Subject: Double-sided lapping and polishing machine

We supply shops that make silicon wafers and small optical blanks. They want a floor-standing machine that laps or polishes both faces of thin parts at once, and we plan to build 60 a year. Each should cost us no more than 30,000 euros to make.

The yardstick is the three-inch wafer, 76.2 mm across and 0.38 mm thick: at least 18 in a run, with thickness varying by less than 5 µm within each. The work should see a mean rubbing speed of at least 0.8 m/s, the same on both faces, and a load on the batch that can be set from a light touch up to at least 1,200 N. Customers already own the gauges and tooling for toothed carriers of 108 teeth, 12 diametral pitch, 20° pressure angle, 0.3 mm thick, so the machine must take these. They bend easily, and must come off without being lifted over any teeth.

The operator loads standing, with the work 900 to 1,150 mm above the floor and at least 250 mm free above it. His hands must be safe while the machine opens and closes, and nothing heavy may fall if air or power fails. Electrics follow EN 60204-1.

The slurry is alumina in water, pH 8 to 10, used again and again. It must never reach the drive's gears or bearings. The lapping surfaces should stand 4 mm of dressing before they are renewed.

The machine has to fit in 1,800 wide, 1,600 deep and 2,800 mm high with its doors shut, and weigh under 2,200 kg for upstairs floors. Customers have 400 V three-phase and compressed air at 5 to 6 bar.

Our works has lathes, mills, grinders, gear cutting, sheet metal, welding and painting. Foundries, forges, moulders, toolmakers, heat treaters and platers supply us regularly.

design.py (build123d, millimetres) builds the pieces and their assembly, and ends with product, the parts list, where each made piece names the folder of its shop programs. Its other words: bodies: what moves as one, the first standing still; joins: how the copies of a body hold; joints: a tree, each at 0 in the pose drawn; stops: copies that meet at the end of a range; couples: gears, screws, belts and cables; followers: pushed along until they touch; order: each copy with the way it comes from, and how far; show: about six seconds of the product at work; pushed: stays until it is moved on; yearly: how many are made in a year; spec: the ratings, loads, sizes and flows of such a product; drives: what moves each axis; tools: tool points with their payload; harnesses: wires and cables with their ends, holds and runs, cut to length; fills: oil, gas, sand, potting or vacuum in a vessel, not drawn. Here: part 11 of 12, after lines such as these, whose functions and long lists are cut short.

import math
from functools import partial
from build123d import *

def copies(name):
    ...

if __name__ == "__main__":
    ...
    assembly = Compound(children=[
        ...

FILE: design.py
        *copies("Air set elbow"),  # Air set elbow
        *copies("Breather elbow"),  # Breather elbow
        *copies("Breather"),  # Breather
        *copies("Air set fitting"),  # Air set fitting
        *copies("Silencer"),  # Silencer
        *copies("Air distributor"),  # Air distributor
        *copies("Pressure switch"),  # Pressure switch
        *copies("Catch valve elbow"),  # Catch valve elbow
        *copies("Catch throttle"),  # Catch throttle
        *copies("Air inlet"),  # Air inlet
        *copies("Hold valve"),  # Hold valve
        *copies("Catch hose clip"),  # Catch hose clip
        *copies("Lift hose clip"),  # Lift hose clip
        *copies("Reed switch"),  # Reed switch
        *copies("Landing switch"),  # Landing switch
        *copies("Catch switch"),  # Catch switch
        *copies("Tie base"),  # Tie base
        *copies("Pump coupling"),  # Pump coupling
        *copies("Pump tail"),  # Pump tail
        *copies("Feed tail"),  # Feed tail
        *copies("Slurry hose end"),  # Slurry hose end
        *copies("Slurry hose clamp"),  # Slurry hose clamp
    ])
